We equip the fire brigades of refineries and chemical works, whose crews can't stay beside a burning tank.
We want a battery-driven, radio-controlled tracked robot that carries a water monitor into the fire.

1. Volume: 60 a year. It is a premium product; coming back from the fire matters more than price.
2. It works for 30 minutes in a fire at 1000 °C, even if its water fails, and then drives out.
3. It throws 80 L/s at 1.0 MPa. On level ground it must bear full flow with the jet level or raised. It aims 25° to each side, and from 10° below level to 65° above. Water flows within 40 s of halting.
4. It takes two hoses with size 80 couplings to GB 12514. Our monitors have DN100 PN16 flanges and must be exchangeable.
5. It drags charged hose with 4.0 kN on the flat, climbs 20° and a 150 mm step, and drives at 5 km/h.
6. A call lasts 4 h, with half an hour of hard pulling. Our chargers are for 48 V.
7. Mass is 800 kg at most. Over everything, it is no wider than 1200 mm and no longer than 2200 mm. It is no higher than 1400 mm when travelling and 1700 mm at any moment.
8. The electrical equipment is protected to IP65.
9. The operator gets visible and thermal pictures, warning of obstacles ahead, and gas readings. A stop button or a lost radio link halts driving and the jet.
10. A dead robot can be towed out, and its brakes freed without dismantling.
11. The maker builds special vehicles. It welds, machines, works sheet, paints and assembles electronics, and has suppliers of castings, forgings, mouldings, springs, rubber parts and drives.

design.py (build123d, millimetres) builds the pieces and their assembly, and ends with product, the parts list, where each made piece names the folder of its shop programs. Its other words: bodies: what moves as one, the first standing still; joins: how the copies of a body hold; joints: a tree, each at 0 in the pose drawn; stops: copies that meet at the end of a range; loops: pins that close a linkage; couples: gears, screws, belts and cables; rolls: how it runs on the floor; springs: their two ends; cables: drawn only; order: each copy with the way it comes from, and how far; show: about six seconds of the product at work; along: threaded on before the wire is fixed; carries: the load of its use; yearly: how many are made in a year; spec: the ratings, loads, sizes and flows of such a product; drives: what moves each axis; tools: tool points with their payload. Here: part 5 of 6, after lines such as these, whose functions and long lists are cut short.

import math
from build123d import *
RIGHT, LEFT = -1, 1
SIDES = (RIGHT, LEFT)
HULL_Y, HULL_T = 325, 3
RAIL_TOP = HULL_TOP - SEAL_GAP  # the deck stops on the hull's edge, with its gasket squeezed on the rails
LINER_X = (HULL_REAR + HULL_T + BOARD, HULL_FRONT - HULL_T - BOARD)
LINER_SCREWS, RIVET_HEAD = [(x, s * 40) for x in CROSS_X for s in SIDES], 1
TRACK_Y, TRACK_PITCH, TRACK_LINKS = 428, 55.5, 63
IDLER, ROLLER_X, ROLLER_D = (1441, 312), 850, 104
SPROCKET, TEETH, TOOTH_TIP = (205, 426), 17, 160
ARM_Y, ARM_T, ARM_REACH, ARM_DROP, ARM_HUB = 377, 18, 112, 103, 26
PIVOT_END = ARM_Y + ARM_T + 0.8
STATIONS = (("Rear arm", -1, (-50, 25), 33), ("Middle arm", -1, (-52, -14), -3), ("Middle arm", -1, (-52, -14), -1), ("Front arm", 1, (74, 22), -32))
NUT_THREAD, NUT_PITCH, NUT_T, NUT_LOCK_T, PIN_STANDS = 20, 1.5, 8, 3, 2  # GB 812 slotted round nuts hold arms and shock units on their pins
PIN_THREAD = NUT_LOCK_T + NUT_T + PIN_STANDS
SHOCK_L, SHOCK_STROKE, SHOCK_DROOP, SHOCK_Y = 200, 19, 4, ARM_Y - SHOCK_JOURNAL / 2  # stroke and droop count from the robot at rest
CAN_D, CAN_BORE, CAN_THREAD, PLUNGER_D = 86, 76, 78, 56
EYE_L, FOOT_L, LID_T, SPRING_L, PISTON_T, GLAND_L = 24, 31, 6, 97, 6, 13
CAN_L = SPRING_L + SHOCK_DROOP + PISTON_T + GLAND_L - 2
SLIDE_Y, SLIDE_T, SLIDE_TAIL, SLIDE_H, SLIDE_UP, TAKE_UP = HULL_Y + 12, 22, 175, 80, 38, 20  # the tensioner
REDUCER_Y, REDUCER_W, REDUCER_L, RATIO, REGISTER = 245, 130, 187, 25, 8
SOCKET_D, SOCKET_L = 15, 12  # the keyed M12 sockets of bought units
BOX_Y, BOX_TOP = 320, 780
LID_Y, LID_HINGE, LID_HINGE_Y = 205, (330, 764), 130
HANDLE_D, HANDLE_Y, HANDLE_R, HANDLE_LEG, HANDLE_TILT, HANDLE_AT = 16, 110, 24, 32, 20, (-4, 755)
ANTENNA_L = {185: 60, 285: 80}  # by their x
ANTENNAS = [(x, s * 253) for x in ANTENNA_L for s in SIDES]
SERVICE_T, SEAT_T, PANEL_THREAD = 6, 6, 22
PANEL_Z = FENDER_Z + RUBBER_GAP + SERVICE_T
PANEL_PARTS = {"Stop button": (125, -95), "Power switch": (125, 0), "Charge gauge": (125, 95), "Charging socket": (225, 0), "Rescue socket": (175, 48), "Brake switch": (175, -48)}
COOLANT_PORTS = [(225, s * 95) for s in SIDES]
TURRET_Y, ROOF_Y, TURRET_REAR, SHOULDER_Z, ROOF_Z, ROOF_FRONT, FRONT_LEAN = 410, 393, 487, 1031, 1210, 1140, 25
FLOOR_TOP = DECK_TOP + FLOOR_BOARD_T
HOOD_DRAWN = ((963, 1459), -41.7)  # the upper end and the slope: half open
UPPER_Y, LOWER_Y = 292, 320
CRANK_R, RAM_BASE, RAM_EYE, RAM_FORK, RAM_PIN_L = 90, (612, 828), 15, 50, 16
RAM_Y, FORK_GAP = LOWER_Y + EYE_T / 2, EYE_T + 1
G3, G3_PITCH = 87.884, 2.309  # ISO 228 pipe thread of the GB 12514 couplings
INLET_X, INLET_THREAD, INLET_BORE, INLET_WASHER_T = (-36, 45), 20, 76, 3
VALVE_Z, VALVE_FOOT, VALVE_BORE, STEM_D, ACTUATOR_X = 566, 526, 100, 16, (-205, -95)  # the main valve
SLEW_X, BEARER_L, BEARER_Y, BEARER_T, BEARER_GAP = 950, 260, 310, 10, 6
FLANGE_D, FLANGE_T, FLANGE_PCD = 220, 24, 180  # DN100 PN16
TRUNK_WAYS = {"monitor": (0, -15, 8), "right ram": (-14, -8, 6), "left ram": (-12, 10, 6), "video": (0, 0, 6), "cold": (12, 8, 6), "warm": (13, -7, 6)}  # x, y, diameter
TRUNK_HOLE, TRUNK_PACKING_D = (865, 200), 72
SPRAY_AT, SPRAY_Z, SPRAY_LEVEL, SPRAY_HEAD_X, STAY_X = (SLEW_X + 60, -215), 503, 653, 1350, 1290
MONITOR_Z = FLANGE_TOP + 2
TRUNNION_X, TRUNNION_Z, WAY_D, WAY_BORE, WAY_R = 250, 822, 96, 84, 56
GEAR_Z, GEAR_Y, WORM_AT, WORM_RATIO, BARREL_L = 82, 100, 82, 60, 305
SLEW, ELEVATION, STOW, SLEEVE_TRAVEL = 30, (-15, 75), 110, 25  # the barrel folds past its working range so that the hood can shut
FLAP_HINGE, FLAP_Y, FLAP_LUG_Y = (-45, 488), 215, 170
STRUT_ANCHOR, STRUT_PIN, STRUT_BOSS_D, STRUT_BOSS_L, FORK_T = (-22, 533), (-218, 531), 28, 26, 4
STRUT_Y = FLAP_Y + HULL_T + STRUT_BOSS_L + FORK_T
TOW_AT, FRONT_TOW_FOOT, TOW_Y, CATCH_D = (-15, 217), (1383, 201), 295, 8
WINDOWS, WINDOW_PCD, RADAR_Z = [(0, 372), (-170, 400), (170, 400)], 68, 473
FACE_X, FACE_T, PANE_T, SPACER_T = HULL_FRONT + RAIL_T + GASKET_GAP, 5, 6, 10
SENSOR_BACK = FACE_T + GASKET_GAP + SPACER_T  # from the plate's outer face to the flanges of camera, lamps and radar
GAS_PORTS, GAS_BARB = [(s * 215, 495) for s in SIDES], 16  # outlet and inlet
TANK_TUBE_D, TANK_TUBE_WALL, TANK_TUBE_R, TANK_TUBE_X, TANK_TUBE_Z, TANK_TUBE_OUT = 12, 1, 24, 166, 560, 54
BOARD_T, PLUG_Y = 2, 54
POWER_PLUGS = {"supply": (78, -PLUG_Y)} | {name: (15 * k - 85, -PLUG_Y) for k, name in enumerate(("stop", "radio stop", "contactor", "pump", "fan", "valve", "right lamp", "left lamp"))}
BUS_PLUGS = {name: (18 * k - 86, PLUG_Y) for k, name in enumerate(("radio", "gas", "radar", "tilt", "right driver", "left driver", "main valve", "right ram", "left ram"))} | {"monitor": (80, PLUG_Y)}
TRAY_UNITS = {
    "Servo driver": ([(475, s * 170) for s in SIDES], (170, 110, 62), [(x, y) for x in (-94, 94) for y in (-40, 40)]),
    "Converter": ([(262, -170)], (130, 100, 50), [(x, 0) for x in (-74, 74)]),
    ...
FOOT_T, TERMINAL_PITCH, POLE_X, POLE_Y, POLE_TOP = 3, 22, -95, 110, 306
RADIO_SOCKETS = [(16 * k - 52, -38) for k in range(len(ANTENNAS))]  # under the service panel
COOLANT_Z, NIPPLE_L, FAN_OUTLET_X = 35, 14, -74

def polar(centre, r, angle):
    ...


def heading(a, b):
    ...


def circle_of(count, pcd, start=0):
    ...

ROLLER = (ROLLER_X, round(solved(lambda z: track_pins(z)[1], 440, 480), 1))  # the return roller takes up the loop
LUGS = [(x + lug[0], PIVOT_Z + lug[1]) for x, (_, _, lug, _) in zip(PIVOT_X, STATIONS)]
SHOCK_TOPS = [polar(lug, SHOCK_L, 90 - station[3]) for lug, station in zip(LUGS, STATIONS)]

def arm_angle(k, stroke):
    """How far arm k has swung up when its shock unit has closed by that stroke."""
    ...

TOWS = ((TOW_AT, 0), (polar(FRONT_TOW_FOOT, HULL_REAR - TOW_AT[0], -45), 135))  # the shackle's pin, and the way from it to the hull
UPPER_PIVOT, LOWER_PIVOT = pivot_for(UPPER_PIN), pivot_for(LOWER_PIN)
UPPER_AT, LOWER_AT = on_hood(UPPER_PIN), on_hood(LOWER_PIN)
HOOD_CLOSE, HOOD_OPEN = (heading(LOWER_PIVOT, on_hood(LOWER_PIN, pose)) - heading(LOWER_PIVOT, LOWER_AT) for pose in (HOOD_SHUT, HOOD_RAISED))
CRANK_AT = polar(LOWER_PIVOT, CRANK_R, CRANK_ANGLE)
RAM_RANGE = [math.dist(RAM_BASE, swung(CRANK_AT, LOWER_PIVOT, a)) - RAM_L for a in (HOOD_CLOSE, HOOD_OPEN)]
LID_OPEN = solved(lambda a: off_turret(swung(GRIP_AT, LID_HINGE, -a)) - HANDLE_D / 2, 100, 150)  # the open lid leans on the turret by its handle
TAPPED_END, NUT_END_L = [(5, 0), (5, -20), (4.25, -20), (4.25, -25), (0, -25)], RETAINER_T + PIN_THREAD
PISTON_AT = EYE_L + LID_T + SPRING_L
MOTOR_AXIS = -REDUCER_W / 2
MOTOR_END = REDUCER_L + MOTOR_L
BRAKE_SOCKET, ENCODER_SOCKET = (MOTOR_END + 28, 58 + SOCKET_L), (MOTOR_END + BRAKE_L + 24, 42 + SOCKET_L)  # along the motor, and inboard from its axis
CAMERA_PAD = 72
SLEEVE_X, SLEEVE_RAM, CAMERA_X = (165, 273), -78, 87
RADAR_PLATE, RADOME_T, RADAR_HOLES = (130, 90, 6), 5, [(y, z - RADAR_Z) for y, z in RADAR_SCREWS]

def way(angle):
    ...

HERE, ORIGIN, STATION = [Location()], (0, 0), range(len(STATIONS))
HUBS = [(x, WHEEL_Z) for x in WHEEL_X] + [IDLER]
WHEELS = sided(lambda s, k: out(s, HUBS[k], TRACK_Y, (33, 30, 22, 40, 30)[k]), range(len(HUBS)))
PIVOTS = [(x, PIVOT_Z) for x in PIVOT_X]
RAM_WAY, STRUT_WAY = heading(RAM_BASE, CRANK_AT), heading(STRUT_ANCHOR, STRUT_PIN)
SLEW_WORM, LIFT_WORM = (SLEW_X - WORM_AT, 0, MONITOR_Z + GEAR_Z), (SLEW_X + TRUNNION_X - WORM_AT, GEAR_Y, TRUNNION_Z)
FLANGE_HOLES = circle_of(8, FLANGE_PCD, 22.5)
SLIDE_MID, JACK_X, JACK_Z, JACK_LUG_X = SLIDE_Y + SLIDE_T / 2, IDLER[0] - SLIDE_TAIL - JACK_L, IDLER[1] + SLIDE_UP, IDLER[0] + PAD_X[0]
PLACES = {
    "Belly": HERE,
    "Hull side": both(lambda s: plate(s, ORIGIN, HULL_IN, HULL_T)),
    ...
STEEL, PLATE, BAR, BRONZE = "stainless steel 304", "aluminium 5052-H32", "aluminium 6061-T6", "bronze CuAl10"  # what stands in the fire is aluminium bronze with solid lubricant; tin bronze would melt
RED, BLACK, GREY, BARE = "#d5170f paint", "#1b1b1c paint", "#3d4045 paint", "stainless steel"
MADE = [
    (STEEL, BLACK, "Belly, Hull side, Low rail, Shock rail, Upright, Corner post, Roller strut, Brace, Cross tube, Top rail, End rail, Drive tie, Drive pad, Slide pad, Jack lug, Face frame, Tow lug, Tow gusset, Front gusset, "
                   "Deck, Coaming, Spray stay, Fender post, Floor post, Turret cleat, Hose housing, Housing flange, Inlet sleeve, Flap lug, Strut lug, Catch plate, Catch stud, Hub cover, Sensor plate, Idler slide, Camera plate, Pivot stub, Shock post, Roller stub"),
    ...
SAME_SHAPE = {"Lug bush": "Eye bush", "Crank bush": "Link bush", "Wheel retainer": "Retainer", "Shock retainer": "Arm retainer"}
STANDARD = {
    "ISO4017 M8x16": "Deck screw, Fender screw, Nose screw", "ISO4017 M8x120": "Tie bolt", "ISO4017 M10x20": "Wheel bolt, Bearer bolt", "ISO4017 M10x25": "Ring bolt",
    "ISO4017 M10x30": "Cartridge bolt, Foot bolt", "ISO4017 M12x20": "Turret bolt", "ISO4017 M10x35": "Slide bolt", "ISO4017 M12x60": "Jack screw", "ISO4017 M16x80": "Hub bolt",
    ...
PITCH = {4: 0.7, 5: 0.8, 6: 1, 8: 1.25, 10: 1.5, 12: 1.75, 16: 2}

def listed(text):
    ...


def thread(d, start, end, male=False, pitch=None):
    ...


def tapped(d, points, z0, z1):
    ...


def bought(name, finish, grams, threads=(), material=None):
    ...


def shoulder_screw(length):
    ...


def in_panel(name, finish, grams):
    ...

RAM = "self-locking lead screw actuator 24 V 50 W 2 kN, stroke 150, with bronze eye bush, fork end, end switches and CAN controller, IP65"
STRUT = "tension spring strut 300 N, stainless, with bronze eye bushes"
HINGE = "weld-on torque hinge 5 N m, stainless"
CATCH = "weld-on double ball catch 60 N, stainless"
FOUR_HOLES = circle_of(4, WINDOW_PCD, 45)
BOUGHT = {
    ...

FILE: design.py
    # its coil and plunger are taken off while it is welded in
    "Spray valve": bought("solenoid valve DN10 24 V 10 W 16 bar with weld end and compression fitting, stainless", BARE, 1100, material=STEEL),
    "Spray head": bought("flat fan spray nozzle 120 degrees, 20 L/min, for 12 tube, stainless", BARE, 35, material=STEEL),
    "Grommet": bought("split silicone grommet 60 x 10 for six cables", "black rubber", 55, material="silicone"),
    "Spray grommet": bought("silicone grommet 28 x 22 x 10", "black rubber", 7, material="silicone"),
    "Bearer seal": bought("graphited ceramic fibre gap seal profile, waterproof, joined to a frame", "dark grey paint", 100, material="felt"),
    "Lid seal": bought("ceramic fibre tape 12 x 4, joined to a frame", "#55565a plastic", 35, material="felt"),  # soft braid
    "Lid catch": bought(CATCH, BARE, 70, material=STEEL), "Lid strike": bought(CATCH, BARE, 16, material=STEEL),
    "Rivet nut": bought("blind rivet nut M6 for a 9 hole, stainless", BARE, 5, [thread(6, (0, 0, RIVET_HEAD), (0, 0, -15))], STEEL),
    "Wheel washer": bought("wedge-lock washer pair DIN 25201 M10, stainless", BARE, 2),
    **{name: bought("wedge-lock washer pair DIN 25201 M20, stainless", BARE, 9) for name in listed("Arm washer, Shock washer, Lug washer")},
    **{name: bought("slotted round nut GB 812 M20 x 1.5, stainless", "#6e6154 stainless steel", 34, [thread(NUT_THREAD, (0, 0, 0), (0, 0, NUT_T), pitch=NUT_PITCH)], STEEL) for name in listed("Arm nut, Shock nut, Lug nut")},
    "Turret washer": bought("heavy washer DIN 6340 M12, stainless", BARE, 33), "Foot washer": bought("heavy washer DIN 6340 M10, stainless", BARE, 17),
    "Hub washer": bought("wedge-lock washer pair DIN 25201 M16, stainless", BARE, 6),
    "Antenna sleeve": bought("split cable grommet sleeve 18 x 4 of graphited ceramic fibre packing, waterproof", "dark grey paint", 25, material="felt"),
    **{name: bought("sintered stainless sampling filter and flame arrester M12 for 6 tube", BARE, 40, [thread(12, (0, 0, 0), (0, 0, -FACE_T - 2), True, 1)]) for name in listed("Gas inlet, Gas outlet")},
    "Ram case": bought(RAM, "aluminium", 1900), "Ram rod": bought(RAM, BARE, 500, [thread(10, (0, FORK_GAP / 2, 0), (0, FORK_GAP / 2 + 12, 0))]),
    "Strut tube": bought(STRUT, BARE, 160), "Strut rod": bought(STRUT, "chrome", 140),
    "Hinge leaf": bought(HINGE, BARE, 38, material=STEEL), "Hinge knuckle": bought(HINGE, BARE, 35, material=STEEL),
    "Shackle": bought("bow shackle 11, 1.5 t, stainless", BARE, 170, [thread(12, (0, 5.5, 0), (0, 18.5, 0))]),
    "Shackle pin": bought("screw pin M12 for a bow shackle, stainless", BARE, 45, [thread(12, (0, 0, -24), (0, 0, -37), True)]),
    **{name: shoulder_screw(12) for name in listed("Link pivot, Strut pin, Hood pin, Flap pin")}, "Ram pin": shoulder_screw(RAM_PIN_L),
    **{name: bought(f"stainless monopole antenna {length} long, 50 ohm, with M12 ceramic-insulated base, 0.8 m mineral-insulated lead and SMA plug, IP67", BARE, 50, [thread(12, (0, 0, 0), (0, 0, -12), True, 1)])
       for name, length in zip(("Short antenna", "Antenna"), ANTENNA_L.values())},
    **{name: bought(f"phlogopite mica flange spacer, {SPACER_T} thick, cut to size", "#8a7d68 paint", grams, material="mica") for name, grams in (("Sensor spacer", 90), ("Radar spacer", 148))},
    "Window": bought("quartz window 50 x 6", "clear", 26, material="glass"),
    "Radar window": bought("alumina ceramic radome plate 130 x 90 x 5", "white plastic", 220, material="ceramic"),
    "Lamp": bought("water-cooled LED lamp 24 V 20 W, flange mount", "aluminium", 350, tapped(5, FOUR_HOLES, 0, -10)),
    "Front camera": bought("water-cooled network camera 24 V 4 W, flange mount", "black paint", 320, tapped(5, FOUR_HOLES, 0, -10)),
    "Radar": bought("water-cooled obstacle radar 77 GHz 24 V 5 W, CAN", "black plastic", 400, tapped(5, RADAR_HOLES, 0, -10)),
    "Battery": bought("lithium iron phosphate battery 48 V 150 Ah with protection board, thermistor, 300 A fuse, fused charge port and sunken handles", "#27456e paint", 68000),
    "Servo driver": bought("servo driver 48 V 100 A, 200 A peak, CAN, with inrush limiter, and brake output with blocking diode", "black paint", 1500),
    "Converter": bought("DC converter 48 V to 24 V 600 W with fuse, 25 A current limit and output diode", "aluminium", 900),
    "Radio unit": bought("radio for control and video, 24 V 12 W, with four SMA sockets and a stop relay that the handset holds shut", "#7a7f86 paint", 600),
    "Gas detector": bought("four-gas detector and thermometer with sampling pump, cooler and water trap, 24 V 4 W, CAN", "#d9b21c plastic", 450),
    "Tilt sensor": bought("two-axis tilt sensor with gyro, 24 V 1 W, CAN", "black plastic", 90),
    "Contactor": bought("DC contactor 250 A, 500 A peak, coil 24 V 4 W", "black plastic", 430),
    "Fuse holder": bought("fuse holder with 250 A main fuse and 20 A control fuse, 80 V DC", "black plastic", 180),
    "Fan coil": bought("fan coil 24 V 25 W", "aluminium", 2200),
    "Coolant pump": bought("coolant pump 24 V 20 W with expansion bottle", "black plastic", 1100),
    "Cold pack": bought("ribbed phase change cold pack, 2.1 L", "#3d7fc4 plastic", 2100),
    "Stop button": in_panel("emergency stop button, latching, 24 V 6 A", "red plastic", 50),
    "Power switch": in_panel("power switch 60 V 20 A", "black plastic", 50),
    "Charge gauge": in_panel("battery gauge 48 V", "black plastic", 45),
    "Charging socket": in_panel("charging socket 60 V 30 A", "black plastic", 60),
    "Rescue socket": in_panel("slave socket 24 V with 25 A fuse and cap", "black plastic", 60),
    "Brake switch": in_panel("two-pole switch 24 V 6 A with fuses, and a cover that turns it off when shut", "#d9b21c plastic", 55),
    "Coolant port": in_panel("self-sealing quick coupling for 12 hose, stainless", BARE, 80),
    "Panel nut": bought("lock nut M22 x 1.5 for panel devices, nickel-plated brass", "chrome", 8, [thread(PANEL_THREAD, (0, 0, 0), (0, 0, 4), pitch=1.5)]),
}
PIECES = {name: {"folder": SAME_SHAPE.get(name, name).lower().replace(" ", "_"), "material": material, "finish": finish} for material, finish, names in MADE for name in listed(names)}
PIECES |= {name: {"bought": size, "finish": "blackened steel" if size.startswith("ISO7380") else BARE} for size, names in STANDARD.items() for name in listed(names)} | BOUGHT
PIECES["Shock gland"]["threads"] = [thread(CAN_THREAD, (0, 0, 1), (0, 0, GLAND_L), True, 1.5)]
PIECES["Shock can"]["threads"] = [thread(CAN_THREAD, (0, 0, CAN_L - 10), (0, 0, CAN_L + 2), False, 1.5)]
PIECES["Riser flange"]["threads"] = tapped(16, FLANGE_HOLES, 0, -FLANGE_T)
PIECES["Inlet stub"]["threads"] = [thread(G3, (0, 0, -INLET_X[0] - INLET_THREAD), (0, 0, -INLET_X[0]), True, G3_PITCH)]
for name, tip in (("Pivot stub", PIVOT_END - HULL_Y + NUT_END_L), ("Shock post", ARM_Y - HULL_Y + NUT_END_L), ("Lug pin", ARM_T + PIN_THREAD)):
    PIECES[name]["threads"] = [thread(NUT_THREAD, (0, 0, tip - PIN_THREAD), (0, 0, tip), True, NUT_PITCH)]


# ---- Copies by name: those of the right side come first
def every(kinds, part=0, parts=1):
    """The copies of these kinds, or that share of them."""
    return [f"{kind}-{k + 1}" for kind in listed(kinds) for n in [len(PLACES[kind]) // parts] for k in range(part * n, (part + 1) * n)]


def one(kind, s=RIGHT, k=0):
    """Copy k of side s."""
    return every(kind, s > 0, 2)[k] if len(PLACES[kind]) > 1 else f"{kind}-1"


def joined(how, *pairs):
    """Each copy of the one kind with the copy of the other that has the same place in its row."""
    rows = [[every(kind) for kind in listed(pair)] for pair in pairs]
    return [[a[k * len(a) // n], b[k * len(b) // n], how] for a, b in rows for n in [max(len(a), len(b))] for k in range(n)]


def arm_of(s, k):
    name = STATIONS[k][0]
    return one(name, s, [station[0] for station in STATIONS[:k]].count(name))


HAND = {RIGHT: "right", LEFT: "left"}
UNITS = [(s, k) for s in SIDES for k in STATION]
IDLER_K, ROLLER_K, JACK_TURNS = len(STATIONS), len(HUBS), 360 * TAKE_UP / PITCH[12]
JOINS = joined(
    "weld",
    *(f"{kind}, Hull side" for kind in listed("Belly, Low rail, Shock rail, Upright, Corner post, Roller strut, Brace, Top rail, Drive tie, Drive pad, Pivot stub, Shock post, Roller stub, Slide pad")),
    *(f"{kind}, Belly" for kind in listed("End rail, Face frame, Tow lug, Strut lug, Inlet sleeve, Hose housing, Housing flange")),
    "Tow gusset, Belly", "Tow gusset, Low rail", "Front gusset, Belly", "Front gusset, Low rail", "Drive tie, Drive pad", "Coaming, Deck", "Spray stay, Deck", "Lid catch, Box top", "Lid strike, Lid",
    "Upright, Low rail", "Upright, Top rail", "Brace, Low rail", "Brace, Shock rail", "Roller strut, Shock rail", "Pivot stub, Low rail", "Shock post, Shock rail", "Jack lug, Slide pad",
    "Flap lug, Hose housing", "Housing flange, Hose housing", "Catch stud, Catch plate", "Port plate, Hose housing", "Fender post, Deck", "Floor post, Deck", "Turret cleat, Deck", "Rear bulkhead, Liner", "Front bulkhead, Liner",
    *(f"{hand} skirt, {kind}" for hand in ("Right", "Left") for kind in ("Rear deck", "Tail plate", "Nose", f"{hand} cheek")),
    "Rear deck, Tail plate", "Tail lug, Tail plate", "Nose lug, Nose", "Box top, Rear deck", "Box side, Box top", "Box side, Rear deck", "Antenna seat, Box top", "Hinge well, Box top", "Hinge leaf, Hinge well",
    "Lid side, Lid", "Handle, Lid", "Hinge knuckle, Lid",
    *(f"Turret {hand}, {kind}" for hand in HAND.values() for kind in ("Turret back", "Turret front")),
    "Turret wall, Turret liner", "Turret wall, Turret sill", "Turret wall, Turret front", "Upper boss, Turret wall", "Lower boss, Turret wall", "Pin boss, Turret wall", "Hood rest, Turret back",
    "Hood right rim, Hood skin", "Hood left rim, Hood skin", "Hood lining, Hood skin", "Hood panel, Hood lining", "Hood lug, Hood panel", "Hood keeper, Hood panel",
    "Flap side, Flap", "Flap lining, Flap side", "Flap arm, Flap", "Strut boss, Strut plate", "Flap fork, Strut boss", "Shock eye, Shock lid", "Shock lid, Shock can", "Plunger eye, Plunger", "Idler axle, Idler slide",
    "Inlet stub, Header", "Header cap, Header", "Main pipe, Header", "Elbow, Main pipe", "Riser, Elbow", "Main valve, Riser", "Riser flange, Main valve", "Bearer, Riser flange", "Spray valve, Riser", "Spray head, Spray pipe",
    "Tank side, Tank shell", "Tank rim, Tank shell", "Tank rim, Tank side", "Tank inlet, Tank lid", "Tank outlet, Tank lid",
)
for s in SIDES:
    hand = HAND[s].title()
    JOINS += [[a, b, "weld"] for a, b in [
        *((tube, one("Low rail", s)) for tube in every("Cross tube")), *((one(kind, s, k), arm_of(s, k)) for kind in ("Wheel axle", "Arm hub") for k in STATION),
        (one("Cheek front", s), f"{hand} cheek-1"), (one("Cheek front", s), f"{hand} skirt-1"), (one("Turret sill", s), f"Turret {HAND[s]}-1"),
        *((tie, one(post, s)) for tie in every("Drive tie", s > 0, 2) for post in ("Corner post", "Upright"))]]
    JOINS += [[one(kind, s, k), arm_of(s, k), "press"] for kind in ("Arm bush", "Lug pin") for k in STATION]
    JOINS += [[one("Wheel bush", s, k), wheel, "press"] for k, wheel in enumerate(every("Road wheel, Return roller", s > 0, 2))]
    JOINS += [[one("Link bush", s, k), one(link, s), "press"] for k, link in enumerate(["Upper link"] * 2 + ["Lower link"] * 2)]
JOINS += joined("press", "Arm bush, Arm hub", "Eye bush, Shock eye", "Lug bush, Plunger eye", "Crank bush, Lower link", "Flap bush, Flap arm", "Floor stud, Liner", "Standoff, Tray", "Clinch nut, Rear deck", "Flap side nut, Flap side", "Housing nut, Hose housing", "Antenna sleeve, Rear deck", "Bearing inner, Drive shaft", "Lip seal, Cartridge", "Packing, Gland cover")
JOINS += joined("press", "Grommet, Bearer", "Spray grommet, Bearer", "Bearer seal, Deck", "Seal ring, Drive shaft", "Inlet packing, Inlet sleeve", "Trunk packing, Turret floor board")
JOINS += joined("press", "Rivet nut, Cross tube")  # upset with a setting tool
JOINS += joined("crimp", "Spray pipe, Spray valve")  # the ferrule of a compression fitting
JOINS += joined(  # refractory cement
    "glue", "Rear floor board, Belly", "Floor board, Belly", "Rear board, Belly", "Front board, Belly", "Housing board, Belly", "Deck board, Deck", "Turret floor board, Deck", "Box board, Rear deck", "Lid board, Lid",
    "Turret board, Turret back", "Wall board, Turret wall", "Wall pad, Wall board", "Hood board, Hood lining", "Flap board, Flap", "Hood seal, Turret front",
    "Sill seal, Nose", "Lid seal, Box top", "Coaming gasket, Rear deck", "Middle floor board, Belly", "Front floor board, Belly", "Tube board, Belly", "Cartridge cap, Hull side",
) + [["Right board-1", one("Hull side", RIGHT), "glue"], ["Side board-1", one("Hull side", LEFT), "glue"]]

# ---- Bodies and joints; a hinge about ACROSS turns anticlockwise as seen from the right
FORE, AFT, UP, DOWN, ACROSS = (1, 0, 0), (-1, 0, 0), (0, 0, 1), (0, 0, -1), (0, -1, 0)
BODIES, JOINTS, LOOPS, STOPS, COUPLES, SPRINGS, MOTORS = {"hull": ["Belly-1"]}, [], [], [], [], [], []


def spot(at, y=0):
    return [at[0], y, at[1]]


def outboard(s):
    return 0, s, 0


def joint(name, on, members, at, axis, kind="hinge", **more):
    """A body, and the joint of the same name that carries it."""
    BODIES[name] = members
    JOINTS.append({"name": name, "type": kind, "on": on, "moves": name, "at": list(at), "axis": list(axis), **more})


def pinned(a, b, at):
    LOOPS.append({"between": [a, b], "at": at, "axis": list(ACROSS)})


def stop(name, at, a, b):
    STOPS.append({"joint": name, "at": at, "between": [a, b]})


def wheel_set(s, k):
    return every("Road wheel, Hub cap, Cap screw", (s > 0) * len(HUBS) + k, len(WHEELS)) + [one("Wheel bush", s, k)]


def keepers(s, k):
    return [one(kind, s, k) for kind in listed("Wheel retainer, Wheel washer, Wheel bolt")]


joint("hood", "hull", [one("Lower link"), *every("Link bush", 1, 4)], spot(LOWER_PIVOT, -LOWER_Y), ACROSS, range=[HOOD_CLOSE, HOOD_OPEN], after={"elevation": STOW}, holds_by=[one("Ram case"), one("Ram rod")])
joint("hood tilt", "hood", every("Hood skin, Hood right rim, Hood left rim, Hood lining, Hood panel, Hood board, Hood lug, Hood keeper, Hood pin, Hood nut"), spot(LOWER_AT, -LOWER_Y), ACROSS)
joint("left lower link", "hull", [one("Lower link", LEFT), *every("Link bush", 3, 4)], spot(LOWER_PIVOT, LOWER_Y), ACROSS)
pinned("left lower link", "hood tilt", spot(LOWER_AT, LOWER_Y))
joint("flap", "hull", every("Flap, Flap side, Flap board, Flap lining, Flap arm, Flap bush, Flap side nut, Strut plate, Strut screw, Strut boss, Flap fork") + [one("Strut pin", s, 1) for s in SIDES], spot(FLAP_HINGE), ACROSS,
      range=[0, 90], holds_by=[one("Strut tube"), one("Strut rod")])  # by the springs in the struts, at both ends only
stop("flap", 0, one("Strut rod"), one("Strut tube"))
stop("flap", 90, one("Flap fork"), one("Catch stud"))
joint("lid", "hull", every("Lid, Lid side, Lid board, Lid strike, Handle, Hinge knuckle"), spot(LID_HINGE), outboard(LEFT), range=[0, LID_OPEN], holds_by=[one("Hinge leaf"), one("Hinge knuckle")])
stop("lid", LID_OPEN, "Handle-1", "Turret back-1")
joint("slew", "hull", every("Monitor turntable"), (SLEW_X, 0, MONITOR_Z), UP, range=[-SLEW, SLEW], after={"hood": HOOD_OPEN})
# it works from -15 to 75 degrees; the rest of its range only stows it
joint("elevation", "slew", every("Monitor barrel, Camera plate, Monitor camera, Pad screw, Camera screw"), (SLEW_X + TRUNNION_X, GEAR_Y, TRUNNION_Z), ACROSS, range=[ELEVATION[0], STOW])
joint("nozzle", "elevation", every("Nozzle sleeve"), (SLEW_X + TRUNNION_X + SLEEVE_X[0], 0, TRUNNION_Z), FORE, "slide", range=[0, SLEEVE_TRAVEL])
joint("slew worm", "hull", ["Worm-1"], SLEW_WORM, ACROSS)
joint("elevation worm", "slew", ["Worm-2"], LIFT_WORM, UP)
joint("slew rotor", "hull", ["Worm rotor-1"], SLEW_WORM, ACROSS)
joint("elevation rotor", "slew", ["Worm rotor-2"], LIFT_WORM, UP)
# 60 W are 0.19 N m at 3000 rpm; the worm passes 45% of that, and the planetary stage 80 to 90%
for k, (name, case, wheel, stage, rated) in enumerate((("slew", "Monitor base-1", "Monitor turntable-1", 12, 55), ("elevation", "Monitor turntable-1", "Monitor barrel-1", 30, 120)), 1):
    COUPLES.append({"follows": f"{name} worm", "drive": name, "ratio": WORM_RATIO, "between": [f"Worm-{k}", wheel], "unit": True})
    COUPLES.append({"follows": f"{name} rotor", "drive": f"{name} worm", "ratio": stage, "between": [f"Worm rotor-{k}", f"Worm-{k}"], "unit": True})
    MOTORS.append({"joint": name, "by": [case, f"Worm rotor-{k}"], "rated": rated, "peak": 2 * rated, "speed": 3000 * 6 / stage / WORM_RATIO, "brake": True})
joint("main valve", "hull", every("Valve disc"), (SLEW_X, 0, VALVE_Z), FORE, range=[0, 90])
MOTORS.append({"joint": "main valve", "by": every("Main valve, Valve disc"), "rated": 50, "peak": 80, "speed": 18})
MOTORS.append({"joint": "nozzle", "by": every("Monitor barrel, Nozzle sleeve"), "rated": 400, "peak": 600, "speed": 8, "brake": True})

for s, hand in HAND.items():
    side, drive, idler = (s > 0, 2), f"{hand} sprocket", f"{hand} tensioner"
    joint(drive, "hull", every("Sprocket hub, Sprocket ring, Ring bolt, Hub plate, Hub washer, Hub bolt, Hub cover, Cover screw, Drive shaft, Key, Bearing inner, Seal ring, Reducer output", *side), spot(SPROCKET, s * TRACK_Y), outboard(LEFT))
    joint(f"{hand} rotor", "hull", every("Motor rotor, Reducer input", *side), spot(SPROCKET, s * (REDUCER_Y + MOTOR_AXIS)), FORE)
    COUPLES.append({"follows": f"{hand} rotor", "drive": drive, "ratio": s * RATIO, "between": every("Reducer input, Reducer output", *side), "unit": True})
    MOTORS.append({"joint": drive, "by": every("Motor stator, Motor rotor", *side), "rated": 350, "peak": 700, "speed": 2500 * 6 / RATIO, "brake": True})
    for k in STATION:
        arm, can, plunger = (f"{hand} {what} {k + 1}" for what in ("arm", "shock", "plunger"))
        unit_k, down = ((s > 0) * len(STATIONS) + k, len(UNITS)), heading(SHOCK_TOPS[k], LUGS[k])
        droop, bump = arm_angle(k, -SHOCK_DROOP), arm_angle(k, SHOCK_STROKE)
        on_axis = lambda along: spot(polar(SHOCK_TOPS[k], along, down), s * SHOCK_Y)
        joint(arm, "hull", [arm_of(s, k), *every("Arm hub, Arm bush, Lug pin, Lug washer, Lug nut, Wheel axle", *unit_k), *keepers(s, k)], spot(PIVOTS[k], s * ARM_Y), outboard(-STATIONS[k][1]), range=[droop, bump])
        joint(can, "hull", every("Shock eye, Eye bush, Shock lid, Shock can, Shock gland, Shock spring, Shock inner spring", *unit_k), on_axis(0), ACROSS)
        joint(plunger, can, every("Plunger, Plunger eye, Lug bush", *unit_k), on_axis(PISTON_AT), way(down + 180), "slide", range=[-SHOCK_DROOP, SHOCK_STROKE])
        pinned(plunger, arm, on_axis(SHOCK_L))
        stop(arm, droop, *every("Plunger, Shock gland", *unit_k))
        stop(arm, bump, *every("Plunger, Shock lid", *unit_k))
        for spring in every("Shock spring, Shock inner spring", *unit_k):
            SPRINGS.append({"copy": spring, "from": [can, on_axis(EYE_L + LID_T)], "to": [plunger, on_axis(PISTON_AT)]})
        joint(f"{hand} wheel {k + 1}", arm, wheel_set(s, k), spot(HUBS[k], s * TRACK_Y), outboard(LEFT))
    joint(idler, "hull", every("Idler slide, Idler axle", *side) + keepers(s, IDLER_K), spot(IDLER, s * SLIDE_MID), FORE, "slide", range=[-TAKE_UP, 0],
          after={f"{hand} jack": JACK_TURNS}, holds_by=[one("Slide washer", s), one("Idler slide", s)])
    joint(f"{hand} jack", "hull", [one("Jack screw", s)], (JACK_X, s * SLIDE_MID, JACK_Z), AFT, "screw", pitch=PITCH[12], range=[0, JACK_TURNS])
    stop(idler, 0, one("Road wheel", s, IDLER_K), one("Track", s))  # the taut new track; a worn one lets it go TAKE_UP further
    stop(idler, -TAKE_UP, one("Idler slide", s), one("Slide bolt", s, -1))
    joint(f"{hand} idler", idler, wheel_set(s, IDLER_K), spot(IDLER, s * TRACK_Y), outboard(LEFT))
    joint(f"{hand} roller", "hull", [one("Return roller", s), one("Wheel bush", s, ROLLER_K)], spot(ROLLER, s * TRACK_Y), outboard(LEFT))
    for k, name in enumerate([f"{hand} wheel {k + 1}" for k in STATION] + [f"{hand} idler", f"{hand} roller"]):  # both toothed rings pull the track
        COUPLES.append({"follows": name, "drive": drive, "between": [BODIES[name][0], one("Sprocket ring", s, k % 2)], "belt": one("Track", s)})
    lower = "hood" if s == RIGHT else "left lower link"
    BODIES[lower] += [one("Crank bush", s)]
    joint(f"{hand} upper link", "hull", [one("Upper link", s), *every("Link bush", 2 * (s > 0), 4)], spot(UPPER_PIVOT, s * UPPER_Y), ACROSS)
    pinned(f"{hand} upper link", "hood tilt", spot(UPPER_AT, s * UPPER_Y))
    joint(f"{hand} ram swing", "hull", [one("Ram case", s)], spot(RAM_BASE, s * RAM_Y), ACROSS)
    joint(f"{hand} ram", f"{hand} ram swing", [one("Ram rod", s), one("Ram pin", s, 1)], spot(CRANK_AT, s * RAM_Y), way(RAM_WAY), "slide", range=RAM_RANGE, after={"elevation": STOW})
    pinned(f"{hand} ram", lower, spot(CRANK_AT, s * RAM_Y))
    MOTORS.append({"joint": f"{hand} ram", "by": every("Ram case, Ram rod", *side), "rated": 2000, "peak": 3000, "speed": 12, "brake": True})
    joint(f"{hand} strut swing", "hull", [one("Strut tube", s)], spot(STRUT_ANCHOR, s * STRUT_Y), ACROSS)
    joint(f"{hand} strut", f"{hand} strut swing", [one("Strut rod", s)], spot(STRUT_PIN, s * STRUT_Y), way(STRUT_WAY), "slide")
    pinned(f"{hand} strut", "flap", spot(STRUT_PIN, s * STRUT_Y))
    for k, (end, (at, _)) in enumerate(zip(("", "front "), TOWS)):
        joint(f"{hand} {end}shackle", "hull", [one("Shackle", s, k), one("Shackle pin", s, k)], spot(at, s * TOW_Y), ACROSS, slack=True)


# ---- Order of assembly
def put(what, *moves):
    """One step for each kind; a move is (direction, distance), from the piece's place outward."""
    rows = [every(kind) if kind in PLACES else [kind] for kind in listed(what)] if isinstance(what, str) else [what]
    path = {"path": [[c * far for c in toward] for toward, far in moves]} if len(moves) > 1 else {"from": list(moves[0][0]), "travel": moves[0][1]} if moves else {}
    return [{"put": row, **path} for row in rows]


def axial(what, far, sign=1):
    """Copies that come along their own z axis."""
    steps = []
    for row in [every(kind) for kind in listed(what)] if isinstance(what, str) else [[copy] for copy in what]:
        ways = {}
        for copy in row:
            kind, k = copy.rsplit("-", 1)
            ways.setdefault(tuple(round(sign * c, 6) + 0 for c in PLACES[kind][int(k) - 1].z_axis.direction), []).append(copy)
        steps += [step for toward, copies_ in ways.items() for step in put(copies_, (toward, far))]
    return steps


def sideways(kinds, far, sign=1):
    """From outboard, or with sign -1 from the middle."""
    return [step for kind in listed(kinds) for s in SIDES for step in put(every(kind, s > 0, 2), (outboard(s * sign), far))]


def group(name, steps, *moves):
    return [{"group": name, "steps": steps}, *put(f"@{name}", *moves)]


def shock_steps(s, k):
    name = lambda kind: [one(kind, s, k)]
    down = way(heading(SHOCK_TOPS[k], LUGS[k]))
    up = tuple(-c for c in down)
    plunger = group(f"{HAND[s]} plunger set {k + 1}", put(name("Plunger")) + put(name("Plunger eye"), (down, 40)) + axial(name("Lug bush"), 60), (down, 130))
    steps = put(name("Shock lid")) + put(name("Shock eye"), (up, 40)) + put(name("Shock can"), (down, 40)) + axial(name("Eye bush"), 60)
    steps += put(name("Shock spring"), (down, 130)) + put(name("Shock inner spring"), (down, 130)) + plunger + put(name("Shock gland"), (down, 100))
    return group(f"{HAND[s]} shock unit {k + 1}", steps, (outboard(-s), 90))


def arm_steps(s, k):
    """Arm and shock unit are pinned together on the bench, and go onto their two hull pins as one."""
    steps = put([arm_of(s, k)]) + axial([one("Wheel axle", s, k)], 40) + axial([one("Arm hub", s, k), one("Arm bush", s, k)], 60, -1) + shock_steps(s, k)
    steps += axial([one("Lug pin", s, k)], 80, -1) + axial([one("Lug washer", s, k), one("Lug nut", s, k)], 70)
    return group(f"{HAND[s]} arm set {k + 1}", steps, (outboard(s), 150))


def wheel_steps(s, k, wheel):
    return group(f"{HAND[s]} wheel set {k + 1}", put([wheel]) + axial([one("Wheel bush", s, k)], 70), (outboard(s), 100))


def slide_bolt_steps(*bolts):
    """The rear pair guides the slide while the jack screw tensions the track; the front pair follows."""
    return [step for kind in ("Slide washer", "Slide bolt") for s in SIDES for step in put([one(kind, s, k) for k in bolts], (outboard(s), 180))]


def drive_steps(s):
    hand, name, away = HAND[s], lambda kinds: every(kinds, s > 0, 2), outboard(s)
    bearing = lambda k: [one("Bearing inner", s, k), one("Bearing outer", s, k)]
    motor = put(name("Reducer case, Reducer input, Reducer output")) + put(name("Motor stator, Motor rotor, Motor brake, Motor encoder"), (FORE, 60)) + put(name("Motor screw"), (FORE, 300))
    shaft = put(name("Drive shaft")) + put(bearing(0), (outboard(-s), 170)) + put(name("Seal ring"), (outboard(-s), 170)) + put(name("Shaft jacket"), (away, 240)) + put(bearing(1), (away, 200)) + put([one("Key", s)], (FORE, 30))
    sprocket = put(name("Sprocket hub")) + put([one("Sprocket ring", s)], (outboard(-s), 30)) + put([one("Sprocket ring", s, 1)], (away, 30)) + axial(name("Ring bolt"), 40)
    return [
        *put(name("Cartridge spacer"), (away, 100)), *group(f"{hand} cartridge", put(name("Cartridge")) + put(name("Lip seal"), (outboard(-s), 30)), (away, 200)), *put(name("Cartridge bolt"), (away, 100)),
        *group(f"{hand} gear motor", motor, (outboard(-s), REGISTER + 2), (UP, 350)), *group(f"{hand} shaft", shaft, (away, 350)),
        *group(f"{hand} gland", put(name("Gland cover")) + put(name("Packing"), (outboard(-s), 20)), (away, 180)), *put(name("Tie bolt"), (away, 180)), *put(name("Cartridge cap"), (away, 180)),
        *put([one("Key", s, 1)], (FORE, 30)), *group(f"{hand} sprocket set", sprocket, (away, 160)),
    ]


HOOD_OUT, HOOD_IN, FRONT_OUT = way(HOOD_DRAWN[1] + 90), way(HOOD_DRAWN[1] - 90), way(FRONT_LEAN)
ORDER = [
    *put("Belly"), *sideways("Hull side", 40),
    *put("Low rail, Cross tube, Upright, Brace, Shock rail, Roller strut, Tow gusset, Front gusset, Corner post", (UP, 480)),
    *put(every("Drive tie")[::2], (UP, 480)), *put("Drive pad", (UP, 480)), *put(every("Drive tie")[1::2], (UP, 480)), *put("Top rail, End rail", (UP, 480)),
    *axial("Pivot stub, Shock post, Roller stub", 70), *sideways("Slide pad, Jack lug", 120), *put("Face frame", (FORE, 30)),
    *put(every("Tow lug")[::2], (AFT, 100)), *put(every("Tow lug")[1::2], (way(-45), 100)), *put("Strut lug, Inlet sleeve, Housing board", (AFT, 100)),
    *group("port housing", put("Hose housing") + axial("Housing nut", 20) + put("Port plate", (AFT, 20)), (AFT, 100)), *put("Housing flange, Flap lug", (AFT, 100)),
    *(step for s in SIDES for step in group(f"{HAND[s]} catch", put([one("Catch plate", s)]) + axial([one("Catch stud", s)], 20), (outboard(s), 200))), *axial("Catch screw", 200),
    *put(every("Shackle")[::2], (AFT, 80)), *put(every("Shackle")[1::2], (way(-45), 80)), *axial("Shackle pin", 160),
    *put("Tube board", (FORE, 60), (UP, 480)), *put("Rivet nut, Rear floor board, Floor board, Middle floor board", (UP, 480)), *put("Front floor board", (UP, 70), (AFT, 30), (UP, 410)), *put("Heat washer", (UP, 480)),
    *put("Right board", (outboard(LEFT), 70), (UP, 420)), *put("Side board", (outboard(RIGHT), 70), (UP, 420)), *put("Rear board", (FORE, 70), (UP, 420)), *put("Front board", (AFT, 70), (UP, 420)),
    *group("liner", put("Liner") + put("Floor stud", (DOWN, 30)) + put("Rear bulkhead, Front bulkhead, Tray post", (UP, 400)), (UP, 420)), *put("Liner screw", (UP, 420)),
    *group("cold store", [*put("Tank shell"), *sideways("Tank side", 40), *put("Tank rim", (UP, 30)), *put(", ".join(every("Cold pack")), (UP, 310)), *put("Tank gasket", (UP, 30)),
                          *group("piped lid", put("Tank lid") + put("Tank inlet, Tank outlet", (UP, 310)), (UP, 310)), *put("Tank screw", (UP, 60))], (UP, 420)), *put("Fan coil, Coolant pump", (UP, 420)),
    *put(every("Floor nut")[6:], (UP, 420)),
    *group("water main", [*put("Header"), *axial("Header cap", 30), *put("Inlet stub", (AFT, 60)), *put("Main pipe, Elbow", (FORE, 80)), *put("Riser", (UP, 60)), *put("Spray valve", (ACROSS, 30)),
                          *put(every("Main valve, Valve disc"), (UP, 60)), *group("bearer set", put("Bearer") + put("Riser flange", (UP, 30)), (UP, 60))], (FORE, 115), (UP, 420)),
    *put("Bearer bolt", (UP, 40)), {"put": every("Inlet packing"), "in_place": "wound"}, *put("Grommet, Spray grommet", (UP, 40)),
    *(step for s in SIDES for step in group(f"{HAND[s]} coupling", put([one("Inlet coupling", s)]) + put([one("Inlet gasket", s)], (FORE, 40)), (AFT, 120))),
    *drive_steps(RIGHT), *drive_steps(LEFT),
    *put("Battery", (UP, 420)), *put(every("Floor nut")[:6], (UP, 420)),
    *group("controls", put("Tray") + put("Standoff", (DOWN, 30)) + put(", ".join([*TRAY_UNITS, "Unit screw", "Control board", "Board screw"]), (UP, 100)), (UP, 150)), *put("Post screw", (UP, 150)),
    *put("Face gasket", (FORE, 30)),
    *group("sensor face", [*put("Sensor plate"), *put("Sensor gasket, Radar gasket-3, Sensor spacer, Radar spacer, Front camera, Lamp, Radar", (AFT, 40)), *put(every("Window gasket", 0, 2), (FORE, 30)), *put("Window", (FORE, 30)), *put(every("Window gasket", 1, 2), (FORE, 30)),
                           *put("Gas inlet, Gas outlet, Bezel, Bezel screw, Radar gasket-1, Radar window, Radar gasket-2, Radar frame, Radar screw", (FORE, 40))], (FORE, 120)), *put("Face screw", (FORE, 40)),
    *put("Deck gasket", (UP, 100)), *group("deck set", put("Deck") + put("Coaming-1, Coaming-2, Fender post, Floor post, Turret cleat, Spray stay", (UP, 100)), (UP, 100)), *put("Deck screw, Bearer seal", (UP, 100)),
    *(step for s, k in UNITS for step in arm_steps(s, k)), *axial("Arm retainer, Arm washer, Arm nut, Shock retainer, Shock washer, Shock nut", 130),
    *(step for s in SIDES for step in group(f"{HAND[s]} slide", put([one("Idler slide", s)]) + axial([one("Idler axle", s)], 40), (outboard(s), 160))),
    *slide_bolt_steps(0, 1),
    *(step for s in SIDES for k, wheel in enumerate(every("Road wheel, Return roller", s > 0, 2)) for step in wheel_steps(s, k, wheel)),
    *axial("Wheel retainer, Wheel washer, Wheel bolt, Hub cap, Cap screw, Hub plate, Hub washer, Hub bolt, Hub cover, Cover screw", 70),
    {"put": every("Track"), "in_place": "opened"},
    *(step for s in SIDES for step in group(f"{HAND[s]} jack set", put([one("Jack screw", s)]) + axial([one("Jack nut", s)], 60, -1), (AFT, 45), (outboard(s), 200))), *slide_bolt_steps(2, 3),
    *put("Deck board", (UP, 150)),
    *group("red body", [*put("Rear deck"), *put("Clinch nut", (DOWN, 20)), *put("Right skirt", (outboard(RIGHT), 40)), *put("Left skirt", (outboard(LEFT), 40)), *put("Tail plate, Tail lug", (AFT, 40)), *put("Nose", (UP, 300)),
                        *put("Right cheek, Left cheek, Nose lug", (UP, 300)), *put("Cheek front", (UP, 300)), *put("Box board, Box side, Antenna seat, Hinge well, Box top", (UP, 120)), *put("Lid catch, Short antenna, Antenna", (UP, 40)),
                        *put("Antenna sleeve, Coaming gasket", (DOWN, 100)), *put("Lid seal, Sill seal", (UP, 40))], (UP, 500)),
    *put("Fender screw, Nose screw", (UP, 250)),
    *put("Panel gasket", (UP, 150)),
    *group("panel set", put("Service panel") + put(", ".join([*PANEL_PARTS, "Coolant port"]), (UP, 60)) + put("Panel nut", (DOWN, 40)), (UP, 150)), *put("Panel screw", (UP, 150)),
    *group("lid set", put("Lid") + put("Lid strike, Lid board", (DOWN, 100)) + sideways("Lid side", 30) + put("Handle", (way(180 - HANDLE_TILT), 30)) + put(every("Hinge leaf, Hinge knuckle"), (FORE, 40)), (UP, 100)),
    *put("Turret floor board", (UP, 300)), *group("sprinkler", put("Spray pipe") + axial("Spray head", 30), (UP, 300)), {"put": every("Trunk packing"), "in_place": "wound"},
    *put("Turret floor, Turret floor screw", (UP, 300)), *put("Flange gasket, Flange stud", (UP, 100)),
    *group("monitor", put(every("Monitor base, Monitor turntable, Monitor barrel, Nozzle sleeve, Worm, Worm rotor")) + group("camera", put("Camera plate") + put("Monitor camera", (UP, 30)) + put("Camera screw", (DOWN, 30)), (UP, 60)) + put("Pad screw", (UP, 80)), (UP, 300)),
    *(step for nut, (x, y) in zip(every("Flange nut"), circle_of(8, 2, 22.5)) for step in put([nut], (UP, 18.5), ((x, y, 0), 200))),
    *group("turret", [
        *put("Turret liner"), *sideways("Turret wall", 30), *put("Turret sill", (DOWN, 30)), *axial("Upper boss, Lower boss, Pin boss", 60),
        *put("Turret board", (way(150), 300)), *sideways("Wall board, Wall pad", 80), *put("Turret back, Hood rest", (way(150), 300)), *put("Turret front", (FRONT_OUT, 60)),
        *put("Turret right", (outboard(RIGHT), 60)), *put("Turret left", (outboard(LEFT), 60)), *put("Hood seal", (FRONT_OUT, 60)),
        *(step for s in SIDES for k, link in ((1, "Lower link"), (0, "Upper link")) for step in group(f"{HAND[s]} {link.lower()} set", put([one(link, s)]) + axial(every("Link bush", 2 * (s > 0) + k, 4) + [one("Crank bush", s)] * k, 30), (outboard(-s), 100), (FORE, 500))),
        *axial("Link pivot", 60), *(step for s in SIDES for step in put(every("Ram case, Ram rod", s > 0, 2), (DOWN, 35), (outboard(-s), 100), (FORE, 900))), *axial("Ram pin", 60),
        *group("hood set", [*put("Hood skin"), *put("Hood board", (ACROSS, 850)), *put("Hood lining, Hood panel, Hood lug, Hood keeper", (HOOD_IN, 80)), *put("Hood right rim", (outboard(RIGHT), 30)), *put("Hood left rim", (outboard(LEFT), 30))], (HOOD_OUT, 100)),
        *axial("Hood pin", 130),
        *(step for s in SIDES for k in (0, 1) for step in put([one("Hood nut", s, k)], (outboard(-s), 40), (way(HOOD_DRAWN[1] + 180 * (1 - k)), 400)))], (UP, 450)),
    *axial("Turret washer, Turret bolt, Foot washer, Foot bolt", 60),
    *group("flap set", [
        *put("Flap"), *put("Flap board, Flap lining", (DOWN, 80)),
        *(step for s in SIDES for step in group(f"{HAND[s]} flap side", put([one("Flap side", s)]) + put(every("Flap side nut", s > 0, 2), (outboard(-s), 20)), (outboard(s), 30))),
        *put("Flap arm", (FORE, 50)), *axial("Flap bush", 80),
        *(step for s in SIDES for step in group(f"{HAND[s]} strut bracket", put([one("Strut plate", s)]) + axial([one("Strut boss", s)], 30) + put([one("Flap fork", s)], (outboard(s), 30)), (outboard(s), 30))),
        *axial("Strut screw", 60)], (AFT, 150)),
    *axial("Flap pin, Flap nut", 40), *(step for s in SIDES for step in put(every("Strut tube, Strut rod", s > 0, 2), (outboard(s), 320))), *axial("Strut pin", 320), *axial("Strut nut", 20),
]


# ---- Cables and hoses
# 48 V, 400 A peak: battery > 250 A fuse > contactor > both servo drivers (35 mm2, then 25 mm2). Each driver feeds its motor by three 16 mm2 phases, releases
#   its brake by a two-core lead and reads its encoder and thermistor by a screened one. The charging socket has its own two-core lead to the battery.
# 48 V, 20 A: control fuse > power switch > converter and battery gauge.
# 24 V, 25 A: converter > XT60 plug of the control board, where each branch has its own fuse. The rescue socket feeds the same rail from outside, so that a
#   dead robot opens its hood and frees its brakes for towing. The brake switch beside it feeds each brake past radio and driver, by a lead that joins
#   the brake's own at the driver's terminal. The board's transistors switch contactor coil, coolant pump, fan coil, spray valve and both
#   lamps, each by a two-core lead. Four-core leads with CAN reach radio, gas detector, radar and tilt sensor.
# 24 V drive rail, behind the 30 A stop relay: four-core leads with CAN reach both drivers (3 A, for their brakes), the main valve (3 A), both hood actuators
#   (7.5 A) and the monitor (10 A), whose controller feeds its elevation motor and nozzle actuator.
# Stop: the button and the radio's stop relay lie in series with the coils of contactor and stop relay. The button, the handset's stop or a lost radio link
#   takes the supply from every drive: the brakes fall in unless the brake switch is on, worms and screws hold, and the main valve's spring shuts the jet off.
# The cameras have supply and video from the radio, which takes each antenna's lead under the service panel. Leads in the turret wear ceramic sleeving.
# Coolant: cold store > pump > fan coil > cold store. Two branches leave the pump and return to the store: one through the monitor's camera, one through
#   front camera, lamps and radar. The service ports are teed in on either side of the store, so that an outside chiller freezes its packs in 2 hours.
# The gas detector draws outside air through one filter in the sensor plate, and blows it out through the other.
def cable(d, colour, *corners):
    """Straight runs with bends of over three diameters' radius. A corner is (x, y, z) on the hull, or (body, x, y, z)."""
    bodies, points = [q[0] if len(q) > 3 else "hull" for q in corners], [Vector(q[-3:]) for q in corners]
    ways = [(b - a).normalized() for a, b in zip(points, points[1:])]
    through = [(bodies[0], points[0], ways[0])]
    for body, point, before, after in zip(bodies[1:], points[1:], ways, ways[1:]):
        reach = 3.2 * d * math.tan(math.radians(before.get_angle(after) / 2))
        through += [(body, point - before * reach, before), (body, point + after * reach, after)]
    through.append((bodies[-1], points[-1], ways[-1]))
    return {"d": d, "finish": f"{colour} rubber", "through": [[body, [round(c, 1) for c in point], [round(c, 4) for c in toward]] for body, point, toward in through]}


LANE_Z, HEAVY_Z, GAS_Z, TURRET_LANE, PANEL_LOW, AXIS_X = 596, 578.5, 588, FLOOR_TOP + 22, PANEL_Z - 34, SLEW_X + TRUNNION_X


def on(kind, x, y, z, s=RIGHT):
    """A point from the origin of a unit, or of the one of two that stands on side s."""
    return tuple(PLACES[kind][-(s > 0)].position + Vector(x, y, z))


def at_height(point, z):
    return point[0], point[1], z


def over(start, z, *corners, end):
    """Straight up or down from start to the height z, along the corners, and straight up or down to end."""
    return start, at_height(start, z), *((*q, z) for q in corners), at_height(end, z), end


def terminal(s, k, side=-1):
    """Terminal k of a servo driver, from inboard or with side 1 from outboard: plus, minus and the three phases."""
    return at_height(on("Servo driver", TERMINAL_PITCH * (k - 2), 6 * s * side, 0, s), HEAVY_Z)


def plug(name):
    return on("Control board", *(POWER_PLUGS | BUS_PLUGS)[name], BOARD_T)


def from_board(name, d, *corners, z=LANE_Z):
    return cable(d, "black", plug(name), at_height(plug(name), z), *corners)


def behind(y, z, depth):
    """The way into the back of a unit on the sensor plate."""
    end = FACE_X + FACE_T - SENSOR_BACK - depth
    return (min(LINER_X[1] - 13, end - 17), y, z), (end, y, z)


def to_face(lane, y, z, depth):
    """Past the riser and over the battery to a sensor's back."""
    return (400, lane, LANE_Z), (1100, lane, LANE_Z), (1280, y, LANE_Z), at_height(behind(y, z, depth)[0], LANE_Z), *behind(y, z, depth)


def trunk(name, z):
    """Up through its hole in the grommet."""
    dx, dy, d = TRUNK_WAYS[name]
    return [(TRUNK_HOLE[0] + dx, TRUNK_HOLE[1] + dy, height) for height in (RAIL_TOP - 4 - 3.2 * d, z)]


def along(lane):
    return (420, lane, LANE_Z), (720, lane, LANE_Z)


def to_camera(k):
    """Behind the monitor, in along the elevation axis, and up to the camera's back."""
    gap, z = 10 * k, TRUNNION_Z + CAMERA_PAD + FACE_T + 26
    return ((830 - gap, 0, 800), (860 - gap, -130 - gap, 780), ("slew", 1040, -190 - gap, 800), ("slew", AXIS_X - 10 - gap, -190 - gap, TRUNNION_Z), ("elevation", AXIS_X - 10 - gap, -100, TRUNNION_Z),
            ("elevation", AXIS_X + 5 - gap, -80, z), ("elevation", AXIS_X + 45 - gap, gap, z), ("elevation", AXIS_X + CAMERA_X, gap, z))


def panel_end(name, dx=0):
    return on(name, dx, 0, PANEL_LOW - PANEL_Z)


def ram_feed(s):
    below = lambda far: polar(polar(RAM_BASE, 42, RAM_WAY), far, RAM_WAY - 90)
    return (below(134)[0], s * RAM_Y, TURRET_LANE), (f"{HAND[s]} ram swing", *spot(below(72 + SOCKET_L), s * RAM_Y))


def into_motor(s, lane, x, reach):
    return [(SPROCKET[0] + x, s * y, SPROCKET[1]) for y in (lane, REDUCER_Y + MOTOR_AXIS - reach)]


POLES = {s: on("Battery", POLE_X, s * POLE_Y, POLE_TOP) for s in SIDES}
STORE_IN, STORE_OUT = (on(tube, 0, -TANK_TUBE_OUT, 0) for tube in ("Tank inlet", "Tank outlet"))
FAN_OUT, PUMP_IN = on("Fan coil", FAN_OUTLET_X, 0, 190 + NIPPLE_L), on("Coolant pump", 0, 0, 180)
JACKETS = [behind(y - s * apart, z, depth) for (y, z), apart, depth in ((WINDOWS[2], 14, 66), ((0, RADAR_Z), 34, 45), (WINDOWS[0], 14, 66), (WINDOWS[1], 14, 66)) for s in SIDES]
CABLES = [
    cable(11, "red", POLES[RIGHT], at_height(POLES[RIGHT], HEAVY_Z), (690, -POLE_Y, HEAVY_Z), (620, -80, 530), on("Fuse holder", 40, 9, 19)),
    cable(11, "red", on("Fuse holder", 25, 0, 36), on("Fuse holder", 25, 0, 82), on("Contactor", -90, -14, 64), on("Contactor", -5, -14, 64)),
    cable(10, "red", on("Contactor", 0, 19, 64), on("Contactor", 0, 80, 64), (terminal(LEFT, 0)[0], 125, HEAVY_Z), terminal(LEFT, 0)),
    cable(10, "red", on("Contactor", -5, 14, 64), on("Contactor", -42, 14, 64), (368, -170, HEAVY_Z), at_height(on("Servo driver", -50, 0, 0), HEAVY_Z)),
    cable(11, "black", POLES[LEFT], at_height(POLES[LEFT], HEAVY_Z + 1), (780, POLE_Y, HEAVY_Z + 1), (700, 225, HEAVY_Z + 1), (terminal(LEFT, 1)[0], 225, HEAVY_Z + 1), terminal(LEFT, 1, 1)),
    cable(10, "black", terminal(LEFT, 1), *((terminal(LEFT, 1)[0], y, z) for y, z in ((100, HEAVY_Z), (50, 550), (-50, 550), (-100, HEAVY_Z))), terminal(RIGHT, 1)),
    cable(9, "orange", panel_end("Charging socket"), at_height(panel_end("Charging socket"), 608), (640, 0, 608), (715, -85, 540), (980, -85, 540), on("Battery", -170, -80, 267), on("Battery", -125, -80, 267)),
    cable(4, "red", *over(on("Fuse holder", -20, 0, 36), 604, end=panel_end("Power switch", 4))),
    cable(4, "red", panel_end("Power switch", -4), at_height(panel_end("Power switch", -4), 615), on("Converter", -160, 20, 70), on("Converter", -130, 20, 24), on("Converter", -65, 20, 24)),
    cable(4, "black", terminal(RIGHT, 1, 1), (terminal(RIGHT, 1)[0], -235, HEAVY_Z), (350, -235, 545), on("Converter", 88, -30, 24), on("Converter", 65, -30, 24)),
    cable(4, "black", panel_end("Charge gauge"), at_height(panel_end("Charge gauge"), 625), (95, 0, 612), on("Converter", -170, -10, 80), on("Converter", -140, -10, 34), on("Converter", -65, -10, 34)),
    cable(8, "black", *over(plug("supply"), 591, end=on("Converter", -45, 18, 50))),
    cable(8, "black", *over(panel_end("Rescue socket"), 603, end=on("Converter", -15, 18, 50))),
    cable(4, "red", *over(panel_end("Rescue socket", 6.5), 650, end=panel_end("Brake switch", 6.5))),
    cable(5, "black", *over(plug("radio stop"), 604, end=on("Radio unit", -50, -10, 40))),
    cable(5, "black", *over(plug("tilt"), LANE_Z, end=on("Tilt sensor", 0, 0, 24 + SOCKET_L))),
    from_board("main valve", 6, (420, 40, LANE_Z), (640, 20, LANE_Z), on("Main valve", ACTUATOR_X[0] - 50, 0, 20), on("Main valve", ACTUATOR_X[0] - SOCKET_L, 0, 20)),
    from_board("stop", 5, at_height(panel_end("Stop button"), LANE_Z), panel_end("Stop button")),
    from_board("contactor", 5, on("Contactor", -60, -20, 49), on("Contactor", -27, 0, 34), z=570),
    from_board("pump", 5, (400, -100, LANE_Z), (900, -100, LANE_Z), (915, -135, 500), on("Coolant pump", -70, -20, 37), on("Coolant pump", -40, -20, 37)),
    from_board("fan", 5, (400, -122, LANE_Z), (800, -122, LANE_Z), on("Fan coil", 0, 25, 190)),
    from_board("valve", 5, (400, -130, LANE_Z), (860, -130, LANE_Z), on("Spray valve", -60, SPRAY_AT[1], -40), on("Spray valve", -18, SPRAY_AT[1], -40)),
    from_board("right lamp", 5, *to_face(-90, *WINDOWS[1], 66)),
    from_board("left lamp", 5, *to_face(90, *WINDOWS[2], 66)),
    from_board("radar", 5, *to_face(-70, 15, RADAR_Z, 45)),
    from_board("radio", 6, on("Radio unit", -55, -85, 34), on("Radio unit", -55, -50, 34), z=555),
    from_board("gas", 5, (420, 160, LANE_Z), at_height(on("Gas detector", 0, -15, 0), LANE_Z), on("Gas detector", 0, -15, 55)),
    from_board("monitor", 8, *along(125), *trunk("monitor", TURRET_LANE + 10), (795, 120, TURRET_LANE + 10), on("Monitor base", -160, -110, GEAR_Z), on("Monitor base", -WORM_AT - 28 - SOCKET_L, -110, GEAR_Z)),
    from_board("right ram", 6, *along(136), *trunk("right ram", TURRET_LANE), (760, 100, TURRET_LANE), (760, -220, TURRET_LANE), *ram_feed(RIGHT)),
    from_board("left ram", 6, *along(145), *trunk("left ram", TURRET_LANE), *ram_feed(LEFT)),
    cable(5, "grey", on("Radio unit", 50, -35, 40), at_height(on("Radio unit", 50, -35, 0), LANE_Z), *to_face(70, *WINDOWS[0], 66)),
    cable(6, "grey", on("Radio unit", 50, -20, 40), at_height(on("Radio unit", 50, -20, 0), LANE_Z), *along(153), *trunk("video", 780), *to_camera(0)),
    cable(7, "black", on("Monitor base", -WORM_AT, -120, GEAR_Z + 28), on("Monitor base", -WORM_AT, -120, 166), (790, 0, 860), ("slew", 880, GEAR_Y, 930), ("slew", AXIS_X - WORM_AT - 28, GEAR_Y, 930)),
    cable(5, "black", on("Monitor base", -WORM_AT, -150, GEAR_Z + 28), on("Monitor base", -WORM_AT, -150, 196), ("slew", 1020, -225, 830), ("slew", AXIS_X + 12, -225, TRUNNION_Z),
          ("elevation", AXIS_X + 12, SLEEVE_RAM, TRUNNION_Z), ("elevation", AXIS_X + 51, SLEEVE_RAM, TRUNNION_Z)),
    *(cable(4, "black", *over((*q, BOX_TOP - 12), 584 + 2 * k, end=on("Radio unit", *RADIO_SOCKETS[k], 48))) for k, q in enumerate(ANTENNAS)),

    # hoses
    cable(14, "blue", STORE_OUT, (STORE_OUT[0], -150, TANK_TUBE_Z), at_height(PUMP_IN, 465), PUMP_IN),
    cable(14, "blue", on("Coolant pump", -40 - NIPPLE_L, 0, COOLANT_Z), on("Fan coil", 85 + NIPPLE_L, 0, COOLANT_Z)),
    cable(14, "blue", FAN_OUT, at_height(FAN_OUT, TANK_TUBE_Z), STORE_IN),
    cable(6, "blue", on("Coolant pump", -40, 22, COOLANT_Z), on("Coolant pump", -75, 22, COOLANT_Z), on("Coolant pump", -75, 22, 210), (872, -68, 522), (872, 20, 522), (877, 62, 556), (877, 208, 556), *trunk("cold", 780), *to_camera(1)),
    cable(6, "blue", (STORE_IN[0] + 6, 108, TANK_TUBE_Z), (790, 108, TANK_TUBE_Z), (878, 193, 566), *trunk("warm", 780), *to_camera(-1)),
    cable(5, "blue", (STORE_IN[0] + 6, 122, TANK_TUBE_Z), (770, 122, TANK_TUBE_Z), (820, 170, 546), (1030, 200, 546), (1072, 200, LANE_Z), at_height(JACKETS[0][0], LANE_Z), *JACKETS[0]),
    *(cable(5, "blue", *start[::-1], *end) for start, end in zip(JACKETS[1:-1:2], JACKETS[2::2])),
    cable(5, "blue", *JACKETS[-1][::-1], at_height(JACKETS[-1][0], LANE_Z), (1075, -184, LANE_Z), on("Coolant pump", 90, -20, COOLANT_Z), on("Coolant pump", 40, -20, COOLANT_Z)),
    *(cable(6, "white", on("Gas detector", 15, dy, 55), at_height(on("Gas detector", 15, dy, 0), GAS_Z), *((*q, GAS_Z) for q in lane), at_height(behind(*port, 0)[0], GAS_Z), *behind(*port, GAS_BARB - SENSOR_BACK))
      for port, dy, lane in zip(GAS_PORTS, (10, 28), ([(760, 232), (1095, 232), (1150, 170)], [(760, 245), (1250, 245)]))),
]
for s, tee in ((RIGHT, [(960, -101, 525), (STORE_OUT[0] - 6, -101, TANK_TUBE_Z - 4)]), (LEFT, [(600, 101, 525), (STORE_IN[0] - 6, 50, TANK_TUBE_Z - 4)])):
    port, motor_x = (*COOLANT_PORTS[s > 0], PANEL_LOW), SPROCKET[0] + MOTOR_END
    CABLES += [cable(8, "orange", terminal(s, 2 + k), (terminal(s, 2 + k)[0], s * 40, HEAVY_Z), *((motor_x - 62 + 17 * k, s * y, SPROCKET[1]) for y in (40, 103))) for k in range(3)]
    CABLES += [
        cable(5, "black", on("Servo driver", 85, -35 * s, 34, s), on("Servo driver", 107, -35 * s, 34, s), (582, s * 55, 545), *into_motor(s, 55, *BRAKE_SOCKET)),
        cable(5, "green", on("Servo driver", 85, -20 * s, 44, s), on("Servo driver", 121, -20 * s, 44, s), (596, s * 45, 555), (610, s * 45, 470), *into_motor(s, 45, *ENCODER_SOCKET)),
        cable(5, "black", panel_end("Brake switch", 3 * s - 3), at_height(panel_end("Brake switch", 3 * s - 3), LANE_Z), *(on("Servo driver", x, -35 * s, z, s) for x, z in ((-75, 85), (115, 85), (115, 50), (85, 50)))),
        from_board(f"{HAND[s]} driver", 5, (355, s * 90, LANE_Z), on("Servo driver", -120, -30 * s, 29, s), on("Servo driver", -85, -30 * s, 29, s)),
        cable(14, "blue", port, at_height(port, 525), (400, s * 101, 525), *tee),
    ]

# Tracks: 15 N m x 25 x 0.94 on a pitch radius of 151 gives 1.57 m/s and 4.6 kN, or 9.3 kN at peak. With 0.6 kN of rolling resistance, the 4 kN drawbar
#   pull takes all of the rated torque and the 25 degree slope 95%; hose drag on a slope comes out of the peak. The brakes hold 7.9 kN, more than the tracks grip.
# Jet: about the rear wheels it turns the robot back with 3.0 kN m when level and 3.7 at -15 degrees. The weight holds 4.0 on the flat and 1.8 up 25 degrees.
#   So the controller reads the hull's pitch and the monitor's angles, and throttles the main valve to keep the jet under 75% of what the weight holds: full
#   flow from a level jet upward on the flat, 90% at -15 degrees, and two thirds with a level barrel up 25 degrees. A rear wheel bottoms at 3.1 kN.
#   At 75 degrees up and 30 aside, the straight jet's axis passes 57 from the raised hood's edge, and its rim 15; a fog cone wets the hood there.
# Cold: the store takes 7 MJ from -20 to 30 C, and what stands in the bay 4 more up to 60 C. A full call brings 13.5: 2.5 for four hours' standing loads, 3.2 for half an hour at rated pull,
#   1.5 for driving on the flat, and 6.3 for half an hour in the fire. Three more packs must take what is too much.
JET = 3600  # newtons, at 80 L/s and 1.0 MPa
MUZZLE = [AXIS_X + BARREL_L, 0, TRUNNION_Z]
